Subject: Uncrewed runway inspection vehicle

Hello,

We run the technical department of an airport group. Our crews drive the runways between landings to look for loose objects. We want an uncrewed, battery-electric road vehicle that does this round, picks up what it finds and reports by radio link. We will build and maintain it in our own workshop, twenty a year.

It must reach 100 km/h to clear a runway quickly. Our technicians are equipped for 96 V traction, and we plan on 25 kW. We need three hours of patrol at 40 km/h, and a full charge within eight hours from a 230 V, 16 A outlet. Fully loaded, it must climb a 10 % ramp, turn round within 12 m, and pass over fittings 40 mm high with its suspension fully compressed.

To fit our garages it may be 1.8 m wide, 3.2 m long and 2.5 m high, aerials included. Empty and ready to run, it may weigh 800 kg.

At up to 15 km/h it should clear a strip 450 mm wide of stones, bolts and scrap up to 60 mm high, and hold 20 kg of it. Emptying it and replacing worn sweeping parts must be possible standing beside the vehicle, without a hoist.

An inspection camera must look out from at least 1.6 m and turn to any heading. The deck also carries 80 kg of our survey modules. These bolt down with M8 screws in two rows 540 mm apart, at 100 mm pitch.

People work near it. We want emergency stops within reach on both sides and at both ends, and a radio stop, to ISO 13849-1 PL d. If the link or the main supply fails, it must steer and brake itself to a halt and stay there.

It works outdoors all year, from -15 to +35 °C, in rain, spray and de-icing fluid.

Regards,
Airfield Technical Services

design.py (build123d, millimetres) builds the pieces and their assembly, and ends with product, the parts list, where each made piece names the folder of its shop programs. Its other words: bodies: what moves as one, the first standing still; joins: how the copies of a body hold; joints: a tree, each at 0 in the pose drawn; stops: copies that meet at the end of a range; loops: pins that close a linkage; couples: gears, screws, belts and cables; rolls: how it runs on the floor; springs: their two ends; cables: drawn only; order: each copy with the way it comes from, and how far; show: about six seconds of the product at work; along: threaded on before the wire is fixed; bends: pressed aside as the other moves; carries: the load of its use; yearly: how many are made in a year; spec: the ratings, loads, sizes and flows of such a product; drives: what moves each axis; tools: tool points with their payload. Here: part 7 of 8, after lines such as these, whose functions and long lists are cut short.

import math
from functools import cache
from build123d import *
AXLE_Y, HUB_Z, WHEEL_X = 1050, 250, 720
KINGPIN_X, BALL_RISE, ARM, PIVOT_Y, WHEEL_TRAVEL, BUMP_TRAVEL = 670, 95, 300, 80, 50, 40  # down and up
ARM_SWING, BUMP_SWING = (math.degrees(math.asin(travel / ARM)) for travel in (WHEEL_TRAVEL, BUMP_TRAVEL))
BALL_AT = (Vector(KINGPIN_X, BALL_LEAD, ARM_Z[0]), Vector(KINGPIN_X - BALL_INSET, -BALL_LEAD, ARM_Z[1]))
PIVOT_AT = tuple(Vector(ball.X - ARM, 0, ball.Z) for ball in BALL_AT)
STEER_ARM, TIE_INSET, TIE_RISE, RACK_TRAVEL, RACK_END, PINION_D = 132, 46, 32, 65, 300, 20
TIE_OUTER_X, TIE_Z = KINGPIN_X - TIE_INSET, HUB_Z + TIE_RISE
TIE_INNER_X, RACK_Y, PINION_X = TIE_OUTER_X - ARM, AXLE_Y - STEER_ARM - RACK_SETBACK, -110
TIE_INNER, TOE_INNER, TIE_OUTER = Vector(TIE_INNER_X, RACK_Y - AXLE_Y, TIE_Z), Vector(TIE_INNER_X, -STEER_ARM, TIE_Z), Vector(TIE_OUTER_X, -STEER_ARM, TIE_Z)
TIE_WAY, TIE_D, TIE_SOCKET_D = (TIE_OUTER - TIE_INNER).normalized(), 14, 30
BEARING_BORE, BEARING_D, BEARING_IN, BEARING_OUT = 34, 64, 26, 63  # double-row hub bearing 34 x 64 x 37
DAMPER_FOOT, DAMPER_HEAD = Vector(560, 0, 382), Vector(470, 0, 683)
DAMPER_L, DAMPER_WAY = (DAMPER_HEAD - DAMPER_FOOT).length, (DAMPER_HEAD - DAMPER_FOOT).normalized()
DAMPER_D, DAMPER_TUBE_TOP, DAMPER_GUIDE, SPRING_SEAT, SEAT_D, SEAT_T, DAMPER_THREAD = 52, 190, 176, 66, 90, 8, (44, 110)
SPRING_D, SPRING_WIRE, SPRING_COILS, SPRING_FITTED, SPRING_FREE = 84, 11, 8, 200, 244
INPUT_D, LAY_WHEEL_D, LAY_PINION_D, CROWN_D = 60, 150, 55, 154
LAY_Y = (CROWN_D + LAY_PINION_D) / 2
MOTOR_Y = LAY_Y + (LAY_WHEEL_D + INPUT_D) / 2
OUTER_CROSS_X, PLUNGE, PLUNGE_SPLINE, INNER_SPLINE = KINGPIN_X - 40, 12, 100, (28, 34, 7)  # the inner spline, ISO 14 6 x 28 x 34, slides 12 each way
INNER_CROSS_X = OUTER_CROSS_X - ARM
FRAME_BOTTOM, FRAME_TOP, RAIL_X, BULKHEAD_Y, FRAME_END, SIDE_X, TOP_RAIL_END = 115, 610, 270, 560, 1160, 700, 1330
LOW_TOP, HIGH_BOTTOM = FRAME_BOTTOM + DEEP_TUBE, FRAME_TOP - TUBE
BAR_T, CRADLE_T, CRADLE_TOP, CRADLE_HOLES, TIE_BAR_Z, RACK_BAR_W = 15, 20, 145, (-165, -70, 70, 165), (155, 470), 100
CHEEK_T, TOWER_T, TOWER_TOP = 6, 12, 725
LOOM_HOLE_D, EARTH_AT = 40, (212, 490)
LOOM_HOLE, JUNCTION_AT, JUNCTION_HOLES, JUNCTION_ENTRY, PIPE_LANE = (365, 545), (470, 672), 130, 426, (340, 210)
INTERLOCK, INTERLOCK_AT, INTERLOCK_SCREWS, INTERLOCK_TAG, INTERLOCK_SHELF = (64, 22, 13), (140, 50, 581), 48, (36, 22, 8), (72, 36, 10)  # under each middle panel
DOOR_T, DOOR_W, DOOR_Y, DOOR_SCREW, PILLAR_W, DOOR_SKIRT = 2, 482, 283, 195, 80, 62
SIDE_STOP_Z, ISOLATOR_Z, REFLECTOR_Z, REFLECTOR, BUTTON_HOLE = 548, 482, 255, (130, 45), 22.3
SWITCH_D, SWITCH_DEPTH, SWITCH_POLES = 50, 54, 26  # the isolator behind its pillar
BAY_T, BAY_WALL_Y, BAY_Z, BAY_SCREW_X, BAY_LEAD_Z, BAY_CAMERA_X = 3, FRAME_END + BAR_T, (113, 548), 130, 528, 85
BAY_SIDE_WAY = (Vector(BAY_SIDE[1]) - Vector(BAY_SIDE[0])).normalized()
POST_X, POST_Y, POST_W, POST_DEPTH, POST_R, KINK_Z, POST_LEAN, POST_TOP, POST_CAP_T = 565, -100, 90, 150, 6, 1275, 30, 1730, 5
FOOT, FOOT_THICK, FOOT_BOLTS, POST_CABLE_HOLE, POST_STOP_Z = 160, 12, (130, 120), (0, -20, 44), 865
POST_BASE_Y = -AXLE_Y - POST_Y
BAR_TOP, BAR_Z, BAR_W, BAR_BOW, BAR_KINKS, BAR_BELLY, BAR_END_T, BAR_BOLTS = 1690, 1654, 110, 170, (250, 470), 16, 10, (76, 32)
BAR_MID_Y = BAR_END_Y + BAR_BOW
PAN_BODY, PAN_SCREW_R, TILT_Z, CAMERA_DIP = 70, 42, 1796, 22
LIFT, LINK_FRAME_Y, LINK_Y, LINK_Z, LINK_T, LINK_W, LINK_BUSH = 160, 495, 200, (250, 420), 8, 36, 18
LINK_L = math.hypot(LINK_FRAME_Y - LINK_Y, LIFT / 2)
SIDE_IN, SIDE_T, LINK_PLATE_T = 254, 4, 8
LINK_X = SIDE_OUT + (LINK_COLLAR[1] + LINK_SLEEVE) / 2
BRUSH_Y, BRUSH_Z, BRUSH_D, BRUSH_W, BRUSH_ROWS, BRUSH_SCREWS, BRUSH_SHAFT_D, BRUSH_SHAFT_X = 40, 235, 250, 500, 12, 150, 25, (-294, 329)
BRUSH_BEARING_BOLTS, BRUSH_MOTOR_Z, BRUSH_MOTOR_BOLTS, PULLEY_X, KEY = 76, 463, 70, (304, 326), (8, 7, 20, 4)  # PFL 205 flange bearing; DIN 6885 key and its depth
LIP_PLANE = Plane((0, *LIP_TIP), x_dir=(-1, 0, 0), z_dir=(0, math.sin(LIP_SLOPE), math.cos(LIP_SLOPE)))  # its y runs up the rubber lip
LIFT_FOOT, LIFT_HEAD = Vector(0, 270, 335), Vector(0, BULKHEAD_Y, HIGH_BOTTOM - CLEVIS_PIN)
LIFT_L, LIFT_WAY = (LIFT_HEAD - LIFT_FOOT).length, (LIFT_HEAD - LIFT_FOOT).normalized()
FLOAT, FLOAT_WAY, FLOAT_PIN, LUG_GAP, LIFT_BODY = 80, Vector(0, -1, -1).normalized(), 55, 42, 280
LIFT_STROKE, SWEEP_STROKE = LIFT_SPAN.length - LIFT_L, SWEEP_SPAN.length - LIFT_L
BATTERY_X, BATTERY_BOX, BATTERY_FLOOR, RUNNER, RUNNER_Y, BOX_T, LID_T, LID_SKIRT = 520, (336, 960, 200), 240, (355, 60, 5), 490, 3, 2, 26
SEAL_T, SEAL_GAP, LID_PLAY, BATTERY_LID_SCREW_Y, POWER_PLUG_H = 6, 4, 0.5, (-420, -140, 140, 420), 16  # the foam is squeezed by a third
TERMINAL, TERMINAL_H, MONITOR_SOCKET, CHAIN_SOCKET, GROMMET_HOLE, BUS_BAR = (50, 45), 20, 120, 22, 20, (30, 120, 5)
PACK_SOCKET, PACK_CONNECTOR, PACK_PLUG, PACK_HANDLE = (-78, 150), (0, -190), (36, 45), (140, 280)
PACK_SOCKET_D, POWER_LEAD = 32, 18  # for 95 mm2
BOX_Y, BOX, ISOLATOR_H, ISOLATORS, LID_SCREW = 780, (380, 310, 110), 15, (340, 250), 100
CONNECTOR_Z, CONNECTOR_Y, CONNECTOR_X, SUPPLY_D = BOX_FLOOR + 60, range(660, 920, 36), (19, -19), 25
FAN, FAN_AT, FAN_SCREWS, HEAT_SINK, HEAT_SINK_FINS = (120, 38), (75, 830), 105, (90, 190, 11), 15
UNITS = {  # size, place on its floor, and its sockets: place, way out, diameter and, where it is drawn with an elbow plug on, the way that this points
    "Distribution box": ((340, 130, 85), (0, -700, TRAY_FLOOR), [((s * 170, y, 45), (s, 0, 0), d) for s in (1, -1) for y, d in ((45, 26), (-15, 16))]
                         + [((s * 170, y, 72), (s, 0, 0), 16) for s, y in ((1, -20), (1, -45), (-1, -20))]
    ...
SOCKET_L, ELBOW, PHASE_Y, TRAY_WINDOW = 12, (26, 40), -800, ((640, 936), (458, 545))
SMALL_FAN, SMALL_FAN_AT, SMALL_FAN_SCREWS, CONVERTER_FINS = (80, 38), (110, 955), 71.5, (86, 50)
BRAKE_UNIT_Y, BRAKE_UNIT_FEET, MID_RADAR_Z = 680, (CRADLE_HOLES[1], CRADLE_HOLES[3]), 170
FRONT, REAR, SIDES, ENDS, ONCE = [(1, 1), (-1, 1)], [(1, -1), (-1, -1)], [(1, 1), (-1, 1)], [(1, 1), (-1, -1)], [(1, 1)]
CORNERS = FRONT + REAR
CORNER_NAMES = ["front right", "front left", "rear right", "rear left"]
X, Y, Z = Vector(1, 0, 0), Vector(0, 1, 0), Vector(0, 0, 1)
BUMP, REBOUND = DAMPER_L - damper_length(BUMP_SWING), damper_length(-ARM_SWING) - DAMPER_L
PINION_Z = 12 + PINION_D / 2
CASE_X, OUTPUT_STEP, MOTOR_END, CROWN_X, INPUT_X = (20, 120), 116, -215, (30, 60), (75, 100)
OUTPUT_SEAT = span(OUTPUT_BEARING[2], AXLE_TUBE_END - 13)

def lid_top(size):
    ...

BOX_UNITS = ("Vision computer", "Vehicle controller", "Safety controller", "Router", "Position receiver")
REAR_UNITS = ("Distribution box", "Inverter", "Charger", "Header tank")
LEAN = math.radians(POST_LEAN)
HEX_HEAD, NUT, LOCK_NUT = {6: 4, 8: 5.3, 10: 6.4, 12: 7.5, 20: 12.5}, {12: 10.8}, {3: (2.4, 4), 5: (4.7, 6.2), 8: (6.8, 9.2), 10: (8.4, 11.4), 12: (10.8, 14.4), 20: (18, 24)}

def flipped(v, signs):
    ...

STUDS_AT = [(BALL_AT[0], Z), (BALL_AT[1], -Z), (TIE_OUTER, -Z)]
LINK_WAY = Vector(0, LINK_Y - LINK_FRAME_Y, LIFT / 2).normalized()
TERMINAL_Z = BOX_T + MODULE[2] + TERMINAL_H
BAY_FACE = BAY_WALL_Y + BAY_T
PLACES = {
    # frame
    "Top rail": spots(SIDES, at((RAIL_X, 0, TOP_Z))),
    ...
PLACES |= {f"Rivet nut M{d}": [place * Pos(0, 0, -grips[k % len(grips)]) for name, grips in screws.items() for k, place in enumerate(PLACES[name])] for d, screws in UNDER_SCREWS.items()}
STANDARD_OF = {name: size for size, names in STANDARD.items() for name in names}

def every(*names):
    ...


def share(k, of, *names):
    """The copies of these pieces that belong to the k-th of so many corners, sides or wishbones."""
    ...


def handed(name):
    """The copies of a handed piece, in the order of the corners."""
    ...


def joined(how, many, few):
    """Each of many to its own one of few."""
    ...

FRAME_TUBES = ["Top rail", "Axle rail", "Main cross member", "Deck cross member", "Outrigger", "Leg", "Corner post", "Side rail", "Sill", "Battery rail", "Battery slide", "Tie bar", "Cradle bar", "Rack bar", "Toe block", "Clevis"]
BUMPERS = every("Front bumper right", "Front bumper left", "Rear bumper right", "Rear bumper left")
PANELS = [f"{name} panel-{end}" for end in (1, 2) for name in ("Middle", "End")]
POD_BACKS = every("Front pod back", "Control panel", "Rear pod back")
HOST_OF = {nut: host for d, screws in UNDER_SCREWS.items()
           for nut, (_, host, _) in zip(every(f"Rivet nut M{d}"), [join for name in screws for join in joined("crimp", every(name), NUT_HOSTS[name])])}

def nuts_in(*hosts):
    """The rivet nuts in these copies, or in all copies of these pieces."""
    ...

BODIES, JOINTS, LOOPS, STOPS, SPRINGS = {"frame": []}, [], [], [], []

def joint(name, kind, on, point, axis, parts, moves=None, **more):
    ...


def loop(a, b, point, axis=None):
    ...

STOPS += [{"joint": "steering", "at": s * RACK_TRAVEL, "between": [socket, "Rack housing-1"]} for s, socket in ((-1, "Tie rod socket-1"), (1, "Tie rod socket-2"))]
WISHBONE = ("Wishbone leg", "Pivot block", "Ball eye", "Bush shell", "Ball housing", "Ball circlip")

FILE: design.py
for k, (corner, signs) in enumerate(zip(CORNER_NAMES, CORNERS)):
    here = lambda x, y, z: flipped(Vector(x, AXLE_Y + y, z), signs)
    mine = lambda *names: share(k, 4, *names)
    lower, upper, upright, wheel, damper, rod_, tie = (f"{corner} {part}" for part in ("lower arm", "upper arm", "upright", "wheel", "damper", "damper rod", "tie rod"))
    rising, damper_way = Y * -signs[0], flipped(DAMPER_WAY, signs)
    joint(f"{corner} suspension", "hinge", "frame", here(*PIVOT_AT[0]), rising, share(2 * k, 8, *WISHBONE), lower, range=[-ARM_SWING, BUMP_SWING])
    joint(upper, "hinge", "frame", here(*PIVOT_AT[1]), rising, share(2 * k + 1, 8, *WISHBONE) + mine("Damper lug") + mine("Damper bolt")[:1] + mine("Damper nut")[:1])
    # The rack stops the front uprights at about 31 degrees and the toe links hold the rear ones straight; 35 is the ball joint's own limit
    joint(f"{corner} kingpin", "ball", lower, here(*BALL_AT[0]), flipped(BALL_AT[1] - BALL_AT[0], signs).normalized(),
          [handed("Upright")[k], *mine("Taper seat", "Bearing outer ring", "Circlip", "Caliper", "Caliper bolt", "Speed sensor", "Ball stud", "Ball nut", "Rod end ball", "Rod end nut")], upright,
          range={"tilt": [-ARM_SWING, ARM_SWING], "lean": [-ARM_SWING, ARM_SWING], "turn": [-35, 35]})
    loop(upper, upright, here(*BALL_AT[1]))
    joint(tie, "ball", "rack" if signs in FRONT else "frame", PLACES["Tie rod"][k].position, X, mine("Tie rod", "Jam nut", "Rod end"), range=[-ARM_SWING, ARM_SWING])
    loop(tie, upright, here(*TIE_OUTER))
    joint(damper, "hinge", upper, here(*DAMPER_FOOT), rising, mine("Damper body", "Spring", "Spring seat", "Lock ring"))
    joint(rod_, "slide", damper, here(*(DAMPER_FOOT + DAMPER_WAY * DAMPER_GUIDE)), damper_way, mine("Damper rod"), range=[-BUMP, REBOUND])
    loop("frame", rod_, here(*DAMPER_HEAD), Y)
    STOPS += [{"joint": f"{corner} suspension", "at": swing, "between": mine("Damper rod", "Damper body")} for swing in (BUMP_SWING, -ARM_SWING)]
    SPRINGS.append({"copy": mine("Spring")[0], "from": [damper, list(here(*(DAMPER_FOOT + DAMPER_WAY * SPRING_SEAT)))], "to": [rod_, list(here(*(DAMPER_FOOT + DAMPER_WAY * (SPRING_SEAT + SPRING_FITTED))))]})
    stub = share(k, 2, "Hub bolt", "Hub washer") if signs in FRONT else share(k - 2, 2, "Outer yoke")
    joint(wheel, "hinge", upright, here(KINGPIN_X + (BEARING_IN + BEARING_OUT) / 2, 0, HUB_Z), -X, mine("Hub", "Bearing inner ring", "Brake disc", "Wheel stud", "Wheel nut", "Hub nut", "Rim", "Tyre") + stub)
    if signs in REAR:
        output, inner, shaft, outer = (f"{corner} {part}" for part in ("output", "inner cross", "shaft", "outer cross"))
        crosses = share(k - 2, 2, "Shaft cross")
        joint(output, "hinge", "frame", here(sum(OUTPUT_SEAT) / 2, 0, HUB_Z), -X, share(k - 2, 2, "Reducer output", "Inner yoke", "Spline boot", "Output clip", "Yoke clip"))
        joint(inner, "hinge", output, here(INNER_CROSS_X, 0, HUB_Z), Y, crosses[:1])
        joint(shaft, "hinge", inner, here(INNER_CROSS_X, 0, HUB_Z), Z, share(k - 2, 2, "Drive shaft"))
        joint(outer, "hinge", shaft, here(OUTER_CROSS_X, 0, HUB_Z), Z, crosses[1:])
        loop(outer, wheel, here(OUTER_CROSS_X, 0, HUB_Z), Y)

joint("traction", "hinge", "frame", (0, -AXLE_Y, HUB_Z), -X, ["Differential-1"], "differential")
joint("layshaft", "hinge", "frame", (sum(CASE_X) / 2, LAY_Y - AXLE_Y, HUB_Z), -X, ["Layshaft-1"])
joint("traction rotor", "hinge", "frame", (0, MOTOR_Y - AXLE_Y, HUB_Z), -X, ["Traction rotor-1"])

LINK_NAMES = [f"{level} {side} link" for side in ("right", "left") for level in ("lower", "upper")]
for k, link in enumerate(LINK_NAMES):
    x, z = LINK_X * (1 if k < 2 else -1), LINK_Z[k % 2]
    joint(link, "hinge", "frame", (x, LINK_FRAME_Y, z), X, share(k, 4, "Lift link", "Link bush"))
    if k:
        loop(link, "collector", (x, LINK_Y, z + LIFT / 2), X)
COLLECTOR_WELDED = ("Collector side", "Brush hood", "Funnel cheek", "Ramp", "Cross tube", "Magnet cradle", "Lift lug", "Carrier stud", "Guard roof", "Guard pillar")

joint("collector", "hinge", LINK_NAMES[0], (LINK_X, LINK_Y, LINK_Z[0] + LIFT / 2), X,
      every(*COLLECTOR_WELDED, "Magnet bar", "Bin", "Bin side", "Bin handle", "Bin lid", "Bin screw", "Brush door", "Brush door screw", "Flange bearing", "Bearing screw", "Gauge hub", "Gauge bolt", "Gauge nut",
            "Bearing plate", "Carrier nut", "Brush motor", "Brush motor screw", "Belt", "Belt guard", "Guard screw", "Lip", "Lip strip", "Lip screw", "Lip nut")
      + every("Link sleeve", "Link washer", "Link pin", "Link nut")[1::2] + nuts_in(*COLLECTOR_WELDED))
joint("lift actuator", "hinge", "frame", LIFT_HEAD, X, ["Lift actuator-1"])
joint("collector lift", "slide", "lift actuator", LIFT_HEAD - LIFT_WAY * LIFT_BODY, -LIFT_WAY, ["Lift rod-1"], "lift rod", range=[0, LIFT_STROKE])
joint("collector float", "turn-slide", "collector", LIFT_FOOT, FLOAT_WAY, every("Float pin", "Float nut"), "float pin", about=list(X), range={"slide": [0, FLOAT]},
      after={"collector lift": LIFT_STROKE}, holds_by="load")
loop("lift rod", "float pin", LIFT_FOOT, X)
STOPS += [{"joint": "collector float.slide", "at": end, "between": ["Float pin-1", "Lift lug-1"]} for end in (0, FLOAT)]
for side, wheel, place in zip(("right", "left"), every("Gauge wheel"), PLACES["Gauge wheel"]):
    joint(f"{side} gauge wheel", "hinge", "collector", place.position, -X, [wheel])
joint("brush", "hinge", "collector", (0, BRUSH_Y, BRUSH_Z), -X, every("Brush", "Brush half", "Brush shaft", "Brush screw", "Key", "Bearing insert", "Collar screw", "Brush pulley", "Brush pulley screw"))
joint("brush rotor", "hinge", "collector", (SIDE_IN - 90, BRUSH_Y, BRUSH_MOTOR_Z), -X, every("Brush rotor", "Motor pulley", "Motor pulley screw"))
joint("camera pan", "hinge", "frame", (0, BAR_MID_Y, BAR_TOP), Z, ["Camera yoke-1"], "camera yoke", range=[-180, 180])
joint("camera tilt", "hinge", "camera yoke", (0, BAR_MID_Y, TILT_Z), -X, every("Camera", "Camera window"), "camera", range=[CAMERA_DIP - 60, CAMERA_DIP + 60])

COUPLES = [
    {"follows": "steering pinion", "drive": "steering", "ratio": -360 / (math.pi * PINION_D), "between": ["Steering pinion-1", "Rack-1"], "unit": True},
    {"follows": "steering rotor", "drive": "steering pinion", "ratio": 20, "between": ["Steering rotor-1", "Steering pinion-1"], "unit": True},
    # Straight ahead; in a bend the differential lets the two outputs differ
    *[{"follows": f"{corner} output", "drive": "traction", "ratio": 1, "between": [output, "Differential-1"], "unit": True} for corner, output in zip(CORNER_NAMES[2:], every("Reducer output"))],
    {"follows": "layshaft", "drive": "traction", "ratio": -CROWN_D / LAY_PINION_D, "between": ["Layshaft-1", "Differential-1"], "unit": True},
    {"follows": "traction rotor", "drive": "layshaft", "ratio": -LAY_WHEEL_D / INPUT_D, "between": ["Traction rotor-1", "Layshaft-1"], "unit": True},
    {"follows": "brush rotor", "drive": "brush", "between": ["Motor pulley-1", "Brush pulley-1"], "belt": "Belt-1"},
]
TOP_SPEED = round(math.degrees(100 / 3.6 * 1000 / HUB_Z))  # 100 km/h
# "brake": traction is held by the four disc brakes, whose pads and pistons stay inside the bought calipers; the lift and the camera by self-locking screw and worms
DRIVES = [
    {"joint": "traction", "by": ["Traction stator-1", "Traction rotor-1"], "rated": 260, "peak": 680, "speed": TOP_SPEED, "brake": True},
    {"joint": "steering", "by": ["Steering motor-1", "Steering rotor-1"], "rated": 4000, "peak": 6000, "speed": 70},
    {"joint": "collector lift", "by": ["Lift actuator-1", "Lift rod-1"], "rated": 1500, "peak": 2000, "speed": 30, "brake": True},
    {"joint": "brush", "by": ["Brush motor-1", "Brush rotor-1"], "rated": 10, "peak": 25, "speed": 3600},
    {"joint": "camera pan", "by": ["Pan base-1", "Camera yoke-1"], "rated": 5, "peak": 8, "speed": 60, "brake": True},
    {"joint": "camera tilt", "by": ["Camera yoke-1", "Camera-1"], "rated": 5, "peak": 8, "speed": 30, "brake": True},
]

# ---- joins: aluminium and steel are MIG welded, stainless is TIG welded
LEGS, CLEVISES, TOP_RAILS = every("Leg"), every("Clevis"), every("Top rail") * 2
TAIL_BANDS = every("Tail band right", "Tail band left")
TIE_BOOTS, TIE_CLIPS = every("Rack gaiter", "Toe link boot"), every("Gaiter clip", "Toe boot clip")
JOINS = [
    *[[nut, host, "crimp"] for nut, host in HOST_OF.items()],
    *joined("weld", every("Axle rail"), every("Main cross member")),
    *joined("weld", LEGS[::3], every("Main cross member")),
    *joined("weld", [leg for k, leg in enumerate(LEGS) if k % 3], every("Axle rail")),
    *joined("weld", LEGS, TOP_RAILS),
    *joined("weld", every("Corner post"), every("Main cross member")),
    *joined("weld", every("Corner post"), every("Outrigger")),
    *joined("weld", every("Outrigger"), TOP_RAILS),
    *joined("weld", every("Side rail") * 2, every("Outrigger")),
    *joined("weld", every("Sill") * 2, every("Corner post")),
    *joined("weld", every("Battery rail") * 2, every("Main cross member")),
    *[join for host in ("Battery rail", "Sill") for join in joined("weld", every("Battery slide"), every(host) * 2)],
    *[join for hosts in (every("Bulkhead"), every("Tower cheek")[1::2]) for join in joined("weld", every("Splash guard"), hosts)],
    *[[member, rail, "weld"] for member in every("Deck cross member") for rail in every("Top rail")],
    *joined("weld", every("Axle rail"), every("Tie bar")[::2]),
    *joined("weld", LEGS[1::3], every("Tie bar")[1::2]),
    *[[bar, rail, "weld"] for bars, end in ((["Cradle bar-1", "Rack bar-1"], 0), (every("Cradle bar")[1:], 1)) for bar in bars for rail in share(end, 2, "Axle rail")],
    *joined("weld", every("Toe block"), every("Axle rail")[2:]),
    *joined("weld", every("Toe block"), LEGS[8::3]),
    *joined("weld", every("Pivot cheek"), every("Axle rail")),
    *[[CLEVISES[3 * k + n], host, "weld"] for k in range(4) for n, host in enumerate([*share(k, 4, "Leg")[1:], *share(k, 4, "Tower plate")])],
    [CLEVISES[-1], "Deck cross member-1", "weld"],
    *joined("weld", every("Tower cheek"), [leg for k, leg in enumerate(LEGS) if k % 3]),
    *joined("weld", every("Tower cheek"), TOP_RAILS),
    *joined("weld", every("Tower cheek"), every("Tower plate")),
    *[join for host in (LEGS[::3], every("Corner post"), every("Outrigger")) for join in joined("weld", every("Bulkhead"), host)],
    *joined("weld", every("Link plate"), LEGS[:6:3]),
    *joined("weld", every("Locking lug"), ["Main cross member-2"]),
    *joined("weld", every("Switch shelf"), ["Deck cross member-3"]),
    *[["Radiator panel-1", host, "weld"] for host in (LEGS[6], LEGS[8], "Axle rail-3")],
    *joined("weld", every("Wishbone leg"), every("Pivot block")),
    *joined("weld", every("Wishbone leg"), every("Ball eye")),
    *[join for k in range(4) for join in joined("weld", share(k, 4, "Damper lug"), share(2 * k + 1, 8, "Wishbone leg"))],
    *joined("press", every("Bush shell"), every("Pivot block")),
    *joined("press", every("Ball housing"), every("Ball eye")),
    *joined("press", every("Bearing outer ring"), handed("Upright")),
    *joined("press", every("Taper seat"), handed("Upright")),
    *joined("press", [stud for k in range(4) for stud in share(k, 4, "Ball stud", "Rod end ball")], every("Taper seat")),  # self-locking tapers, drawn in by their nuts
    *joined("press", every("Bearing inner ring"), every("Hub")),
    *joined("press", every("Wheel stud"), every("Hub")),
    *joined("snap", every("Circlip"), handed("Upright")),
    *joined("snap", every("Ball circlip"), every("Ball housing")),
    *joined("clamp", TIE_CLIPS, TIE_BOOTS),
    *joined("crimp", TIE_BOOTS, every("Rack housing") * 2 + every("Tie rod socket")[2:]),  # the clip's ear is pinched shut over each large cuff
    *[[piece, side, "weld"] for piece in every("Brush hood", "Ramp", "Cross tube") for side in every("Collector side")],
    *[join for host in ("Brush hood", "Ramp") for join in joined("weld", every("Funnel cheek"), every(host))],
    *[[cradle, tube, "weld"] for cradle in every("Magnet cradle") for tube in every("Cross tube")[:2]],
    *joined("weld", every("Carrier stud"), every("Collector side")),
    *joined("weld", every("Lift lug"), ["Cross tube-4"]),
    *joined("weld", every("Guard roof", "Guard pillar"), ["Collector side-1"]),
    *[join for host in ("Bin", "Bin handle") for join in joined("weld", every("Bin side"), every(host))],
    *[[bin_, tube, "rests"] for bin_ in every("Bin") for tube in every("Cross tube")[:2]],
    *[["Magnet bar-1", cradle, "rests"] for cradle in every("Magnet cradle")],
    *joined("press", every("Link bush"), every("Lift link")),
    *[join for name, host in (("Battery runner", "Battery box"), ("Battery end", "Battery box"), ("Pack handle", "Battery lid"), ("Electronics end", "Electronics box"))
      for join in joined("weld", every(name), every(host))],
    ["Heat sink-1", "Electronics box-1", "glue"],  # heat-conducting adhesive
    *[join for name, host in (("Grommet", "Front bay wall"), ("Slot grommet", "Bulkhead"), ("Loom grommet", "Tower cheek")) for join in joined("snap", every(name), every(host))],
    *joined("glue", every("Battery seal", "Electronics seal"), every("Battery lid", "Electronics lid")),
    *joined("press", every("Standoff"), every("Electronics box")),  # self-clinching, with a closed foot; drawn as plain sleeves
    *joined("glue", every("Reflector"), every("Door")),
    *joined("weld", every("Pillar backing"), every("Pillar")),
    *joined("glue", every("Panel pull"), PANELS),
    *joined("glue", every("Guard tag"), every("Middle panel")),
    *joined("weld", every("Pod tab"), POD_BACKS),
    *joined("clamp", every("Linch pin"), handed("Hanger rail")),  # held by the sprung ring, which is drawn as part of the pin
    *joined("glue", TAIL_BANDS, BUMPERS[2:]),
    *joined("press", every("Insert"), handed("Lamp housing")),  # knurled, and melted in with a hot iron
    *joined("glue", every("LED bar"), every("Light strip")),
    *joined("glue", every("Cap boss"), handed("Cap")),
    *joined("snap", every("Post bush"), every("Post foot")),
    *joined("snap", every("Small grommet"), every("Radio hatch", "Bar floor", "Bulkhead")),
    *joined("weld", every("Lower post"), every("Post foot")),
    *[join for name in ("Lower post", "Post cap", "Antenna box", "Post sleeve") for join in joined("weld", every(name), every("Upper post"))],
    *[[piece, web, "weld"] for piece in every("Bar top", "Bar floor", "Bar end") for web in every("Bar web")],
    ["Head arm-1", "Bar web-2", "weld"],
]


# ---- order of assembly
def put(parts, way=None, travel=700, **more):
    return [{"put": list(parts), **({"from": list(way), "travel": travel} if way else {}), **more}]


def along(parts, *moves):
    """From its place outward by several straight moves."""
    return [{"put": list(parts), "path": [list(move) for move in moves]}]


def mirrored(parts, signs, *moves):
    """The same way in for each side, end or corner."""
    n = len(parts) // len(signs)
    return [step for k, s in enumerate(signs) for step in along(parts[k * n:(k + 1) * n], *(flipped(move, s) for move in moves))]


def driven(parts, travel=None, then=()):
    """Screws, nuts and pins, each along its own axis; then: the further way out of the frame."""
    steps = {}
    for copy in parts:
        name, _, k = copy.rpartition("-")
        way = tuple(round(v, 6) + 0 for v in Plane(PLACES[name][int(k) - 1]).z_dir)
        length = STANDARD_OF.get(name, "").partition("x")[2]
        steps.setdefault((name, way, travel or (float(length) + 5 if length else 25)), []).append(copy)
    return [step for (_, way, far), group in steps.items() for step in (along(group, Vector(way) * far, *then) if then else put(group, way, far))]


def group(name, *steps):
    return [{"group": name, "steps": [step for some in steps for step in some]}]


def corner_steps(k):
    signs, corner = CORNERS[k], CORNER_NAMES[k]
    mine, way = lambda *names: share(k, 4, *names), lambda v: flipped(v, signs)
    out, up_the_damper = way(X), way(DAMPER_WAY)
    steps = []
    for level, side in enumerate((-Z, Z)):
        arm = lambda *names: share(2 * k + level, 8, *names)
        steps += group(f"{corner} wishbone {level + 1}", put(arm("Ball eye")), put(arm("Wishbone leg"), -out, 100), put(arm("Pivot block"), -out, 100), put(mine("Damper lug"), Z, 100) if level else [],
                       driven(arm("Bush shell"), 60), driven(arm("Bush sleeve"), 30), put(arm("Ball housing", "Ball stud"), -side, 100), driven(arm("Ball circlip")))
    steps += group(f"{corner} hub", put(mine("Hub")), put(mine("Wheel stud"), -out, 120))
    steps += group(f"{corner} upright", put([handed("Upright")[k]]), *[put([seat], -stud, 40) for seat, (_, stud) in zip(mine("Taper seat"), STUDS_AT)],
                   put(mine("Bearing outer ring", "Bearing inner ring"), out, 80), put(mine("Circlip"), out, 40), put([f"@{corner} hub"], out, 100),
                   *([put(share(k, 2, "Hub washer"), -out, 80), put(share(k, 2, "Hub bolt"), -out, 140), driven(mine("Hub nut"), 60)] if signs in FRONT else []),
                   put(mine("Brake disc"), out, 100), put(mine("Caliper"), way(Y), 120), driven(mine("Caliper bolt")), driven(mine("Speed sensor"), 90),
                   put(mine("Rod end", "Rod end ball"), Z, 60), driven(mine("Rod end nut"), 60), put([f"@{corner} wishbone 2"], Z, 200), driven(mine("Ball nut")[1:], 200),
                   put([f"@{corner} wishbone 1"], -Z, 200), along(mine("Ball nut")[:1], Z * 18, way(Y) * 30, -out * 60, way(Y) * 300))
    steps += group(f"{corner} damper", put(mine("Damper body", "Damper rod")), *[put(mine(name), -up_the_damper, 300) for name in ("Spring", "Spring seat", "Lock ring")])
    down_the_rod = way(TIE_WAY) if signs in FRONT else out
    steps += group(f"{corner} boot", put([TIE_BOOTS[k]]), put([TIE_CLIPS[k]], -out, 30))
    steps += put(mine("Tie rod socket", "Tie rod"), out) + put([f"@{corner} boot"], down_the_rod, 400) + put(mine("Jam nut"), down_the_rod, 300)
    if signs in REAR:
        steps += put(share(k - 2, 2, "Inner yoke", "Spline boot", "Output clip", "Yoke clip", "Shaft cross", "Drive shaft", "Outer yoke"), out, 800)
    steps += along([f"@{corner} upright"], down_the_rod * 26, out * 600) + (driven(mine("Hub nut"), 60) if signs in REAR else [])
    steps += put(mine("Pivot shim")[:4], -Z, 300) + along(mine("Pivot shim")[4:], Z * 40, out * 500)
    steps += driven(mine("Lower pivot bolt", "Pivot bolt"), 95) + driven(mine("Pivot nut")[:2], 32, [-Z * 300]) + driven(mine("Pivot nut")[2:], 32, [Z * 500])
    steps += along([f"@{corner} damper"], way(Vector(12, 0, 7)), way(Vector(60, 0, 0)), out * 500) + driven(mine("Damper bolt"), 85) + driven(mine("Damper nut"), 30)
    return steps


def pod_steps(k):
    signs, corner = CORNERS[k], CORNER_NAMES[k]
    mine, end = lambda *names: share(k, 4, *names), flipped(Y, signs)
    lamps = [share(n, 4, "Headlamp", "Headlamp lens") for n in (2 * k, 2 * k + 1)] if signs in FRONT else [share(k - 2, 2, f"{kind} lamp", f"{kind} lens") for kind in ("Reversing", "Tail")]
    return (group(f"{corner} lamps", put([handed("Lamp housing")[k]]), driven(mine("Insert"), 30), *[put(lamp, end, 80) for lamp in lamps], driven(mine("Lamp screw")))
            + put([f"@{corner} lamps"], end, 300))


def bumper_steps(k):
    signs, corner = CORNERS[k], CORNER_NAMES[k]
    end = flipped(Y, signs)
    if signs in FRONT:
        built = group(f"{corner} bumper", put([BUMPERS[k]]), driven(nuts_in(BUMPERS[k])), put(share(k, 2, "Fog lamp", "Radar frame"), end, 100),
                      driven(share(k, 2, "Fog lamp screw", "Radar frame screw", "Radar frame nut")))
    else:
        built = group(f"{corner} bumper", put([BUMPERS[k]]), driven(nuts_in(BUMPERS[k])), put([TAIL_BANDS[k - 2]], end, 200))
    radar = [*every("Front radar")[:2], *every("Rear radar")][k]
    return built + put(share(k, 4, "Bumper spacer"), end, 200) + put([f"@{corner} bumper"], flipped(BAY_SIDE_WAY, signs), 300) + put([radar], end, 150) + driven(share(k, 4, "Radar screw", "Bumper screw"))


def side_steps(k):
    side, out = ("right", "left")[k], flipped(X, SIDES[k])
    mine = lambda *names: share(k, 2, *names)
    return (group(f"{side} battery lid", put(mine("Battery lid")), put(mine("Pack handle"), Z, 30), driven(mine("Pack socket", "Pack connector", "Pack nut", "Socket nut"), 40), put(mine("Battery seal"), -Z, 50))
            + group(f"{side} battery", put(mine("Battery box")), put(mine("Battery end"), Z, 250), put(mine("Battery runner"), -Z, 50), driven(nuts_in(*mine("Battery box")) + mine("Battery vent", "Vent nut")),
                    put(mine("Battery module"), Z, 300), driven(mine("Module screw")),
                    put(mine("Bus bar"), Z, 100), driven(mine("Bus bar screw", "Power plug")), put([f"@{side} battery lid"], Z, 80), driven(mine("Battery lid screw")))
            + put([f"@{side} battery"], out, 500)
            + group(f"{side} post", put(mine("Post foot")), put(mine("Lower post"), Z, 50), put(mine("Upper post"), Z, 80), put(mine("Post sleeve"), out, 100), put(mine("Post cap"), Z, 50), put(mine("Antenna box"), -Y, 100),
                    driven(mine("Cable bush")))
            + group(f"{side} pillar", put(mine("Pillar")), put(mine("Pillar backing"), -out, 80),
                    put([f"Stop collar-{k + 3}", f"Stop button-{k + 3}"], out, 80), put(mine("Isolator switch"), out, 80), driven([f"Panel nut-{k + 3}", *mine("Switch nut")], 80))
            + group(f"{side} infill", put(mine("Front infill")), put([f"Stop collar-{k + 1}", f"Stop button-{k + 1}"], Z, 80), driven([f"Panel nut-{k + 1}"], 80)))


unit_screw_copies = lambda *names: [copy for name in names for copy in share(list(UNITS).index(name), len(UNITS), "Unit screw")]
NUTTED = ("Front tray", "Rear tray", "Deck side", "Pod tray A", "Pod tray B", "Front bay wall", "Rear bay wall", "Radar bracket")
ON_PANELS = {"Front bay wall-1": every("Grommet"), "Front tray-1": every("Box fan", "Converter fan", "Fan screw")}
nutted = lambda panels: [f"@{panel} with its nuts" for panel in panels]
ORDER = [
    *put(every("Main cross member")),
    *mirrored(every("Axle rail"), CORNERS, Y * 700),
    *[step for names in (("Leg", "Corner post"), ("Sill", "Battery rail"), ("Battery slide",), ("Cradle bar", "Rack bar"), ("Toe block",), ("Radiator panel",), ("Bulkhead",),
                         ("Top rail",), ("Deck cross member",), ("Outrigger",), ("Side rail",))
      for step in put(every(*names), Z)],
    *mirrored(every("Tie bar"), ENDS, Y * 300),
    *put(every("Switch shelf"), Z, 200),
    *mirrored(every("Link plate"), SIDES, -Y * 100, -Z * 500),
    *mirrored(every("Locking lug"), SIDES, Y * 100, -Z * 500),
    *mirrored(every("Pivot cheek"), CORNERS, X * 500),
    *mirrored([c for k, c in enumerate(CLEVISES[:-1]) if k % 3 < 2], CORNERS, X * 500),
    *along(CLEVISES[-1:], -Z * 20, -Y * 200, Z * 400),
    *mirrored(every("Tower cheek"), CORNERS, X * 500),
    *mirrored(every("Splash guard"), CORNERS, X * 500),
    *put(every("Tower plate"), Z, 200),
    *mirrored(CLEVISES[2::3], CORNERS, -Z * 10, X * 400),
    *driven([nut for nut in nuts_in(*FRAME_TUBES, "Bulkhead") if nut not in every("Rivet nut M10")]), *driven(every("Earth screw")),
    *[step for nut, place in zip(every("Rivet nut M10"), PLACES["Rivet nut M10"]) for step in driven([nut], 30, [X * math.copysign(500, place.position.X)])],
    *[step for k, signs in enumerate(CORNERS) for step in driven(share(k, 4, "Battery guide")[:1], 30, [flipped(X, signs) * 500])],
    *driven(every("Small grommet")[2:] + every("Slot grommet", "Loom grommet"), 30),
    # drive, steering and brakes
    *along(every("Radiator"), -X * 150, Z * 600), *driven(every("Radiator screw")),
    *group("drive unit", put(every("Reducer case", "Differential", "Layshaft", "Reducer output", "Output bearing", "Traction rotor", "Traction stator", "Resolver", "Motor housing")),
           driven(every("Drive mount", "Mount sleeve"), 200)),
    *along(["@drive unit"], Z * 50, Y * 55, Z * 700),
    *driven(every("Mount washer", "Drive screw"), 170, [Y * 50, Z * 600]),
    *put(every("Brake unit"), Z), *driven(every("Brake unit screw")),
    *along(every("Rack housing", "Rack", "Steering pinion", "Steering motor", "Steering rotor"), Z * 10, -Y * 29, -X * 1000), *driven(every("Rack screw")),
    *[step for k in range(4) for step in corner_steps(k)],
    # collector
    *[step for k in range(2) for step in group(f"bin {k + 1}", put(share(k, 2, "Bin")), put(share(k, 2, "Bin side"), Z, 250), put(share(k, 2, "Bin handle"), Z, 50))],
    *group("collector", put(["Collector side-1"]), put(every("Brush hood", "Ramp", "Cross tube"), -X, 50), put(every("Funnel cheek"), Y, 250), put(["Collector side-2"], -X, 50),
           put(every("Lift lug", "Magnet cradle"), Z, 400), driven(every("Carrier stud")), put(every("Guard roof", "Guard pillar"), X, 100), driven(nuts_in(*COLLECTOR_WELDED)),
           mirrored(every("Bearing plate"), SIDES, X * 100), driven(every("Carrier nut")),
           *[put(share(k, 2, "Gauge wheel", "Gauge hub"), way, 100) for k, way in enumerate((X, -X))], driven(every("Gauge bolt", "Gauge nut")),
           driven(every("Lip screw"), 20, [Y * 60, -Z * 200]), along(every("Brush"), Y * 22, -Z * 62, Y * 15, -Z * 300), along(every("Brush half"), Y * 35 - Z * 13, -Z * 300),
           put(every("Brush shaft"), X, 650), driven(every("Brush screw"), 200), *[put(every(name), -LIP_PLANE.z_dir, 100) for name in ("Lip", "Lip strip")], driven(every("Lip nut")),
           *[put(share(k, 2, "Flange bearing", "Bearing insert"), way, 100) for k, way in enumerate((X, -X))], driven(every("Bearing screw")), driven(every("Collar screw"), 30),
           along(every("Brush motor", "Brush rotor"), -X * 75, Z * 200), driven(every("Brush motor screw")), put(every("Key"), Z, 30), put(every("Motor pulley", "Brush pulley"), X, 80),
           driven(every("Motor pulley screw", "Brush pulley screw"), 30),
           put(every("Belt"), in_place="wound"),  # it is endless, and is slipped on with the motor lowered in its slots
           put(every("Belt guard"), -Z, 400), driven(every("Guard screw")), put(every("Brush door"), Z, 400), driven(every("Brush door screw")),
           put(every("Magnet bar"), Z, 300), put(["@bin 1", "@bin 2"], Z, 300), put(every("Bin lid"), Z, 50), driven(every("Bin screw"))),
    *driven(every("Buffer")),
    *driven(every("Locking pin"), 25, [-Z * 400]),
    *along(every("Lift actuator", "Lift rod"), -Y * 120, Z * 600), *driven(every("Lift bolt"), 85, [Y * 80, Z * 400]), *driven(every("Lift nut"), 32, [Y * 80, Z * 400]),
    *put(["@collector"], -Z, 500), *driven(every("Float pin"), 80, [Y * 60, -Z * 400]), *driven(every("Float nut"), then=[Y * 60, -Z * 400]),
    *[step for k, link in enumerate(LINK_NAMES) for out in [X if k < 2 else -X]
      for step in group(link, put(share(k, 4, "Lift link")), put(share(k, 4, "Link bush"), -out, 30), put(share(k, 4, "Link sleeve"), -out, 30)) + along([f"@{link}"], out * 40, Z * 25, out * 600)],
    *driven(every("Link washer", "Link pin")), *driven(every("Link nut")),
    # electrics
    *[step for panel in every(*NUTTED) for step in group(f"{panel} with its nuts", put([panel]), driven(nuts_in(panel) + ON_PANELS.get(panel, [])))],
    *put(nutted(every("Front tray", "Rear tray")), Z, 300), *put(every("Tray shim"), Z, 200), *driven(every("Tray screw")),
    *put(every(*REAR_UNITS), Z, 300), *along(every("Converter"), Z * 5, -Y * 50, Z * 300), *driven(unit_screw_copies(*REAR_UNITS, "Converter"), 300), *driven(every("Isolator"), 20),
    *group("electronics", put(every("Electronics box")), put(every("Electronics end"), Z, 150), put(every("Standoff", "Heat sink"), -Z, 30), driven(nuts_in("Electronics box")),
           driven(every("Connector", "Supply connector"), 20), driven(every("Supply nut", "Connector nut")[:-1], 20),
           along(every("Terminal strip"), Y * 20, Z * 150), driven(every("Terminal strip screw")), put(every(*BOX_UNITS, "Safety board"), Z, 150),
           driven(unit_screw_copies(*BOX_UNITS) + every("Board screw"))),
    *put(["@electronics"], Z, 300), *driven(every("Isolator screw")),
    *group("electronics lid", put(every("Electronics lid")), put(every("Electronics seal"), -Z, 50)), *put(["@electronics lid"], Z, 200), *driven(every("Electronics lid screw")),
    *along(every("Backup battery"), Z * 3, -Y * 32, Z * 300), *driven(unit_screw_copies("Backup battery"), 300),
    *mirrored(every("Loudspeaker", "Coolant pump"), FRONT + REAR[1:], Y * 10, X * 500), *driven(every("Bulkhead screw")),
    *mirrored(every("Junction block"), CORNERS, Y * 300), *driven(every("Junction screw")),
    *[step for k in range(2) for step in side_steps(k)],
    *[step for k, signs in enumerate(CORNERS) for step in driven(share(k, 4, "Battery guide", "Battery bolt")[1:], 40, [flipped(X, signs) * 500])],
    # deck, pods and gantry
    *put(nutted(every("Deck side")), Z, 300), *driven(every("Deck screw")), *put(every("Deck rail"), Z, 300), *driven(every("Deck rail screw")),
    *driven(every("Guard switch", "Guard switch screw"), 200),
    *[step for panel, tag in zip(PANELS[::2], every("Guard tag")) for step in group(f"{panel} with its tag", put([panel]), driven([tag]))],
    *put([f"@{panel} with its tag" for panel in PANELS[::2]] + PANELS[1::2], Z, 300), *driven(every("Panel screw", "Hatch screw", "Panel pull")),
    *put(nutted(handed("Pod tray")), Z, 200), *driven(every("Tower screw")), *put(["@right post", "@left post"], Z, 200), *driven(every("Post bolt")),
    *mirrored(every("Post bush"), REAR, -Z * 40, X * 400),
    *[step for k in range(4) for step in pod_steps(k)],
    *[step for k, corner in enumerate(CORNER_NAMES) for step in group(
        f"{corner} pod back", put([POD_BACKS[k]]), put(share(k, 4, "Pod tab"), flipped(Y, CORNERS[k]), 80), driven(share(k - 2, 2, "Type plate", "Plate screw")) if CORNERS[k] in REAR else [],
        driven(["Charging inlet-1", every("Connector nut")[-1], "Reset button-1", every("Panel nut")[-1]], 45) if POD_BACKS[k] == "Control panel-1" else [])],
    *put(handed("Pod side"), Z, 300), *driven(every("Pod side screw", "Pod foot screw")),
    *mirrored([f"@{corner} pod back" for corner in CORNER_NAMES], CORNERS, -Y * 100, Z * 300), *driven(every("Pod edge screw")),
    *put(["@right infill", "@left infill", *every("Rear infill")], Z, 200), *driven(every("Pod back screw")),
    *group("crossbar", put(every("Bar floor")), put(every("Bar web"), Z, 100), mirrored(every("Bar end"), SIDES, X * 50), put(every("Bar top"), Z, 50), put(every("Head arm"), Y, 50), driven(nuts_in("Bar floor")),
           put(every("Pan base", "Camera yoke", "Camera", "Camera window"), Z, 100),
           driven(every("Pan screw")[:2], then=[Y * 200]), driven(every("Pan screw")[2:], then=[-Y * 200]), put(every("Sensor head"), -Z, 50), driven(every("Head screw"), 80), put(["Small grommet-2"], -Z, 30),
           driven(every("Satellite antenna", "Radio antenna", "Beacon"), 30)),
    *group("radio", put(every("Radio hatch")), driven(nuts_in("Radio hatch")), put(["Small grommet-1"], -Z, 30), put(every("Radio bracket"), -Z, 50), driven(every("Radio bracket screw")),
           put(every("Radio"), -Y, 100), driven(every("Radio screw"))),
    *put(["@crossbar"], Y, 400), *driven(every("Bar bolt")), *driven(every("Side camera", "Rod antenna"), 30),
    *put(["@radio", "Bar hatch-1"], -Z, 50), *driven(every("Bar hatch screw")),
    *put(every("Gantry hub"), Z, 100), *driven(every("Hub screw"), 50), *put(every("Corner cover"), Z, 100), *driven(every("Cover screw"), 110),
    # bays and shells
    *mirrored(nutted(every("Front bay wall", "Rear bay wall")), ENDS, Y * 300), *driven(every("Bay screw")),
    *mirrored(every("Front bay side", "Rear bay side"), CORNERS, Y * 300), *driven(every("Bay seam screw")),
    *mirrored(nutted(every("Radar bracket")), CORNERS, X * 70, Y * 300), *driven(every("Bracket screw")),
    *mirrored(handed("Hanger rail"), CORNERS, Y * 300), *put(every("Warning plate"), -Y, 300), *driven(every("Hanger screw")), *driven(every("Linch pin")),
    *put(["Front radar-3"], Y, 300), *driven(every("Middle radar screw", "Bay camera")),
    *mirrored(every("Fascia"), ENDS, Y * 300), *[step for k in range(4) for step in bumper_steps(k)], *driven(every("Fascia screw")),
    *mirrored(["@right pillar", "@left pillar"], SIDES, X * 200), *mirrored(every("Door"), CORNERS, X * 200), *driven(every("Pillar screw", "Door screw")), *mirrored(every("Reflector"), CORNERS, X * 200),
    *mirrored(handed("Fender"), CORNERS, X * 300), *driven(every("Fender screw", "Fender lip screw")),
    *put(every("Light strip"), Z, 200), *driven(every("Strip screw")), *mirrored(every("LED bar"), CORNERS, -Y * 5, Z * 200),
    *[step for k, corner in enumerate(CORNER_NAMES) for step in group(f"{corner} cap", put([handed("Cap")[k]]), put(share(k, 4, "Cap boss"), -Z, 100))],
    *mirrored([f"@{corner} cap" for corner in CORNER_NAMES], CORNERS, Z * 120, Y * 700), *driven(every("Cap screw"), 700),
    *[step for k in (5, 6) for step in put([f"Stop collar-{k}", f"Stop button-{k}"], -Y, 450)],
    *put(every("End belly plate", "Side belly plate"), -Z, 150), *driven(every("Belly screw")),
    *[step for k, signs in enumerate(CORNERS) for step in put(share(k, 4, "Rim", "Tyre"), flipped(X, signs), 300)], *driven(every("Wheel nut")),
]


# Each is one line for all its cores; the ties that hold the runs to the frame every 200 are left out, and a brake line's pipe and hose are drawn as one
def cable(d, finish, *corners_):
    """Straight runs between the corners, with bends of 3.2 diameters. A corner is a point on the frame, or (body, point)."""
    bodies, points = zip(*[(c[0], Vector(c[1])) if isinstance(tuple(c)[0], str) else ("frame", Vector(c)) for c in corners_])
    ways = [(b - a).normalized() for a, b in zip(points, points[1:])]
    through = [(bodies[0], points[0], ways[0])]
    for body, point, before, after in zip(bodies[1:], points[1:], ways, ways[1:]):
        reach = max(3.2 * d * math.tan(math.radians(before.get_angle(after)) / 2), d)
        through += [(body, point - before * reach, before), (body, point + after * reach, after)]
    through.append((bodies[-1], points[-1], ways[-1]))
    return {"d": d, "finish": finish, "through": [[body, list(point), list(way)] for body, point, way in through]}


def socket(unit, k):
    """The mouth of a unit's socket, or the tail of its elbow plug."""
    _, place, sockets = UNITS[unit]
    point, way, _, *elbow = sockets[k]
    return Vector(place) + Vector(point) + (Vector(way) * ELBOW[0] + Vector(elbow[0]) * ELBOW[1] if elbow else Vector(way) * SOCKET_L)


def moved(point, x=None, y=None, z=None):
    return Vector(*(old if new is None else new for old, new in zip(point, (x, y, z))))


ORANGE, EARTH, SIGNAL, PALE, HOSE, PIPE = "#e8701a plastic", "#7fb522 plastic", "black rubber", "#cfe0d4 plastic", "#23406e plastic", "#3a3d40 plastic"
LANE_X, LANE_PITCH, POWER_Z, BATTERY_LEAD_Z, PLUG_X = 340, 16, 524, 493, BOX[0] / 2 + 18
DOWN_X, UNDER_TRAY_Z = 288, 378  # leads go down between a tray and its splash guard
HUB_Z_UNDER = POST_TOP + POST_CAP_T
SWITCH_X, UNDER_RAIL_Z = SIDE_X + DOOR_T - SWITCH_DEPTH - SOCKET_L, HIGH_BOTTOM - 12


def power_cables():
    box = lambda k: socket("Distribution box", k)
    bowed = lambda a, b: (a, a - Y * 40, (a + b) / 2 + Z * 32, b + Y * 40, b)
    cables = [cable(d, finish, *bowed(box(a), socket(unit, b)))
              for d, finish, a, unit, b in ((POWER_LEAD, ORANGE, 7, "Inverter", 0), (POWER_LEAD, ORANGE, 8, "Inverter", 1), (8, SIGNAL, 9, "Inverter", 2), (12, ORANGE, 10, "Charger", 0), (6, SIGNAL, 11, "Charger", 2))]
    terminals = lambda point: moved(point, y=PHASE_Y, z=HUB_Z + 125)
    cables += [cable(POWER_LEAD, ORANGE, top, top + Z * 60, moved(top + Z * 60, y=PHASE_Y), terminals(top)) for top in (socket("Inverter", k) for k in (4, 5, 6))]
    resolver, mains, converter = socket("Inverter", 3), socket("Charger", 1), socket("Converter", 1)
    from_inlet = lambda shift, y: [*[(PLACES["Charging inlet"][0] * Pos(shift, 0, -depth)).position for depth in (10, 60)], (400, y, 536)]
    earth = Vector(EARTH_AT[0], HEX_HEAD[6] - FRAME_END, EARTH_AT[1])
    brush, pivot = Vector(SIDE_IN - 150, BRUSH_Y + 54 + SOCKET_L, BRUSH_MOTOR_Z), Vector(SIDE_IN - 40, LINK_FRAME_Y, LINK_Z[1])
    on_link = [(LINK_NAMES[1], moved(pivot, SIDE_IN + 2) + LINK_WAY * s) for s in (90, LINK_L - 90)]  # tied to the upper link, from pivot to pivot, so that its length holds
    cables += [cable(6, SIGNAL, resolver, moved(resolver, y=PHASE_Y), terminals(resolver)),
               cable(10, SIGNAL, *from_inlet(0, -778), (mains.X, -778, 536), mains),
               cable(4, EARTH, *from_inlet(7, -790), (earth.X, -790, 536), (earth.X, -1060, earth.Z), earth),
               cable(11, ORANGE, box(5), box(5) + X * 80, moved(box(5), 320, z=POWER_Z), moved(box(5), 425, z=POWER_Z), (425, 780, POWER_Z), (425, 880, 470), (260, 880, 470),
                     (260, 880, UNDER_TRAY_Z), (converter.X, 880, UNDER_TRAY_Z), moved(converter, z=UNDER_TRAY_Z), converter),
               cable(8, ORANGE, box(4), box(4) + X * 50, moved(box(4), 280, z=POWER_Z), moved(box(4), LANE_X, z=POWER_Z), moved(pivot, LANE_X, z=POWER_Z), moved(pivot, z=POWER_Z), pivot, *on_link,
                     ("collector", pivot + LINK_WAY * LINK_L), ("collector", brush + Y * 60), ("collector", brush))]
    for unit, x in zip(("Converter", "Backup battery"), CONNECTOR_X):
        cables.append(cable(18, SIGNAL, socket(unit, 0), moved(socket(unit, 0), x), (x, BOX_Y + BOX[1] / 2 + 18, CONNECTOR_Z)))
    return cables


def battery_cables(s, pack):
    """The outer pole of a pack goes to the distribution box, the inner one to the isolator on its side."""
    there, side = lambda x, y, z: (pack * Pos(x, y, z)).position, lambda x, y, z=ISOLATOR_Z: Vector(s * x, y, z)
    (x, y), reach, top, low = (BATTERY_X + PACK_SOCKET[0], PACK_SOCKET[1]), PACK_PLUG[1], lid_top(BATTERY_BOX), TERMINAL_Z - TERMINAL_H + SOCKET_L
    pole, lug_z = SWITCH_POLES / 2, TERMINAL_Z + POWER_PLUG_H / 2

    def aft(k):
        end = socket("Distribution box", k + 2 * (s < 0))
        return [side(x + 50 * k, -300, BATTERY_LEAD_Z), side(x + 50 * k, end.Y, BATTERY_LEAD_Z), moved(end, s * 260), end]

    monitor, chain = there(*PACK_CONNECTOR, top + 18), [(t * CHAIN_SOCKET, t * MONITOR_SOCKET) for t in (1, -1)]
    return [cable(POWER_LEAD, ORANGE, side(x, -y - reach), *aft(0)),
            cable(POWER_LEAD, ORANGE, side(x + reach, y), side(550, y), side(550, pole), side(SWITCH_X, pole)),
            cable(6, SIGNAL, monitor, moved(monitor, z=BATTERY_LEAD_Z + 8), *aft(1)),
            *[cable(POWER_LEAD, ORANGE, there(-TERMINAL[0], t * (TERMINAL[1] + 11), lug_z), there(-TERMINAL[0], t * 100, lug_z), there(PACK_SOCKET[0] + 4, t * (y - 9), lug_z)) for t in (1, -1)],
            cable(4, SIGNAL, there(0, -MONITOR_SOCKET, low), there(0, -MONITOR_SOCKET, low + 16), there(*PACK_CONNECTOR, top - 26), there(*PACK_CONNECTOR, top - 10)),
            cable(5, SIGNAL, *[there(*chain[k], low + rise) for k, rise in ((0, 0), (0, 18), (1, 18), (1, 0))])]


def series_link():
    """From isolator to isolator, clipped under both top rails: the middle of the string never enters the distribution box."""
    half = [(SWITCH_X, -SWITCH_POLES / 2, ISOLATOR_Z), (590, -SWITCH_POLES / 2, ISOLATOR_Z), (490, -100, ISOLATOR_Z), (325, -100, ISOLATOR_Z), (RAIL_X, -100, UNDER_RAIL_Z)]
    return cable(POWER_LEAD, ORANGE, *half, *[(-x, y, z) for x, y, z in half[::-1]])


def post_line(x, shift, low, high):
    """Up the inside of a post, so far ahead of its middle."""
    return [(x, POST_BASE_Y + shift[0], low), (x, POST_BASE_Y + shift[0], KINK_Z), (x, POST_BASE_Y + shift[1] + (high - KINK_Z) * math.tan(LEAN), high)]


def to_junction(signs):
    x, z = LOOM_HOLE
    return [flipped(Vector(a, AXLE_Y + b, c), signs) for a, b, c in ((x - 8, -130, z + 6), (x - 8, -20, z + 6), (JUNCTION_ENTRY, 20, JUNCTION_AT[1]), (JUNCTION_ENTRY, PIVOT_Y + CHEEK_T / 2, JUNCTION_AT[1]))]

def trunks(s):
    """From the eight connectors on one side of the electronics box."""
    plug = lambda k: Vector(s * PLUG_X, CONNECTOR_Y[k], CONNECTOR_Z)
    lane = lambda k, y: Vector(s * (LANE_X + LANE_PITCH * k), y, CONNECTOR_Z)
    aft = lambda k, y: [plug(k), lane(k, CONNECTOR_Y[k]), lane(k, y)]
    up_post = post_line(s * POST_X, (-POST_CABLE_HOLE[1], 70), 650, 1655)
    cables = [cable(10, SIGNAL, *aft(1, -830), *to_junction((s, -1))),
              cable(11, SIGNAL, *aft(2, -800), (s * 480, -910, 590), *up_post, moved(up_post[-1], z=HUB_Z_UNDER)),
              *[cable(5, SIGNAL, *aft(k, y), (s * 540, y, CONNECTOR_Z), (s * 615, 0, z), (s * (SIDE_X + DOOR_T - depth), 0, z))
                for k, y, z, depth in ((3, -8, SIDE_STOP_Z, 42), (4, 8, ISOLATOR_Z + 17, SWITCH_DEPTH))],
              cable(10, SIGNAL, plug(6), plug(6) + X * s * 60, moved(to_junction((s, 1))[0], y=CONNECTOR_Y[6]), *to_junction((s, 1))[1:])]
    guard, over = flipped(Vector(INTERLOCK_AT) + (INTERLOCK[0] / 2, 0, INTERLOCK[2] / 2), (s, s)), [point + Z * 5 for point in aft(3, 130)]
    cables.append(cable(4, SIGNAL, *over, *[moved(guard, x, z=UNDER_RAIL_Z) for x in (over[-1].X, s * 220)], moved(guard, s * 220), guard))
    down = lambda end, k=5: [plug(k), moved(plug(k), s * DOWN_X), moved(plug(k), s * DOWN_X, z=end.Z), *([moved(end, s * DOWN_X)] if end.Y != plug(k).Y else [])]
    under = Vector(s * 160, CONNECTOR_Y[7], UNDER_TRAY_Z + 20)
    to_bay = [*down(under, 7), under, moved(under, y=FRAME_END - 20)]
    if s > 0:
        motor, brake = LIFT_HEAD - LIFT_WAY * 110 + X * 81, Vector(BRAKE_UNIT_FEET[0] + 65, BRAKE_UNIT_Y, CRADLE_TOP + 105 + SOCKET_L)
        fan = Vector(FAN_AT[0] + 30, FAN_AT[1] + FAN[0] / 2, under.Z)
        return cables + [cable(6, SIGNAL, *aft(0, 430), (220, 430, CONNECTOR_Z), (170, motor.Y, CONNECTOR_Z + 20), ("lift actuator", motor + X * 40), ("lift actuator", motor)),
                         cable(10, SIGNAL, *down(brake + Z * 60), brake + Z * 60, brake),
                         cable(4, SIGNAL, *[point - Y * 5 for point in down(under, 7)], moved(fan, y=under.Y - 5), fan),
                         cable(4, SIGNAL, fan + Z * 15, moved(fan + Z * 15, y=SMALL_FAN_AT[1] - SMALL_FAN[0] / 2)),
                         cable(4, SIGNAL, *to_bay, (BAY_CAMERA_X, FRAME_END - 20, MID_RADAR_Z), (BAY_CAMERA_X, BAY_FACE - 14, MID_RADAR_Z))]
    control, steering = socket("Distribution box", 6), Vector(PINION_X - 54, RACK_Y - 200, TIE_Z + PINION_Z)
    radar = [(0, FRAME_END - 20, under.Z), (0, FRAME_END - 20, BAY_LEAD_Z), (0, BAY_FACE + 22, BAY_LEAD_Z), (0, BAY_FACE + 4, 440), (0, BAY_FACE + 4, 280), (0, BAY_FACE + 12, MID_RADAR_Z + 50)]
    return cables + [cable(8, SIGNAL, *aft(0, control.Y), control), cable(12, SIGNAL, *down(steering), steering), cable(6, SIGNAL, *to_bay, *radar)]
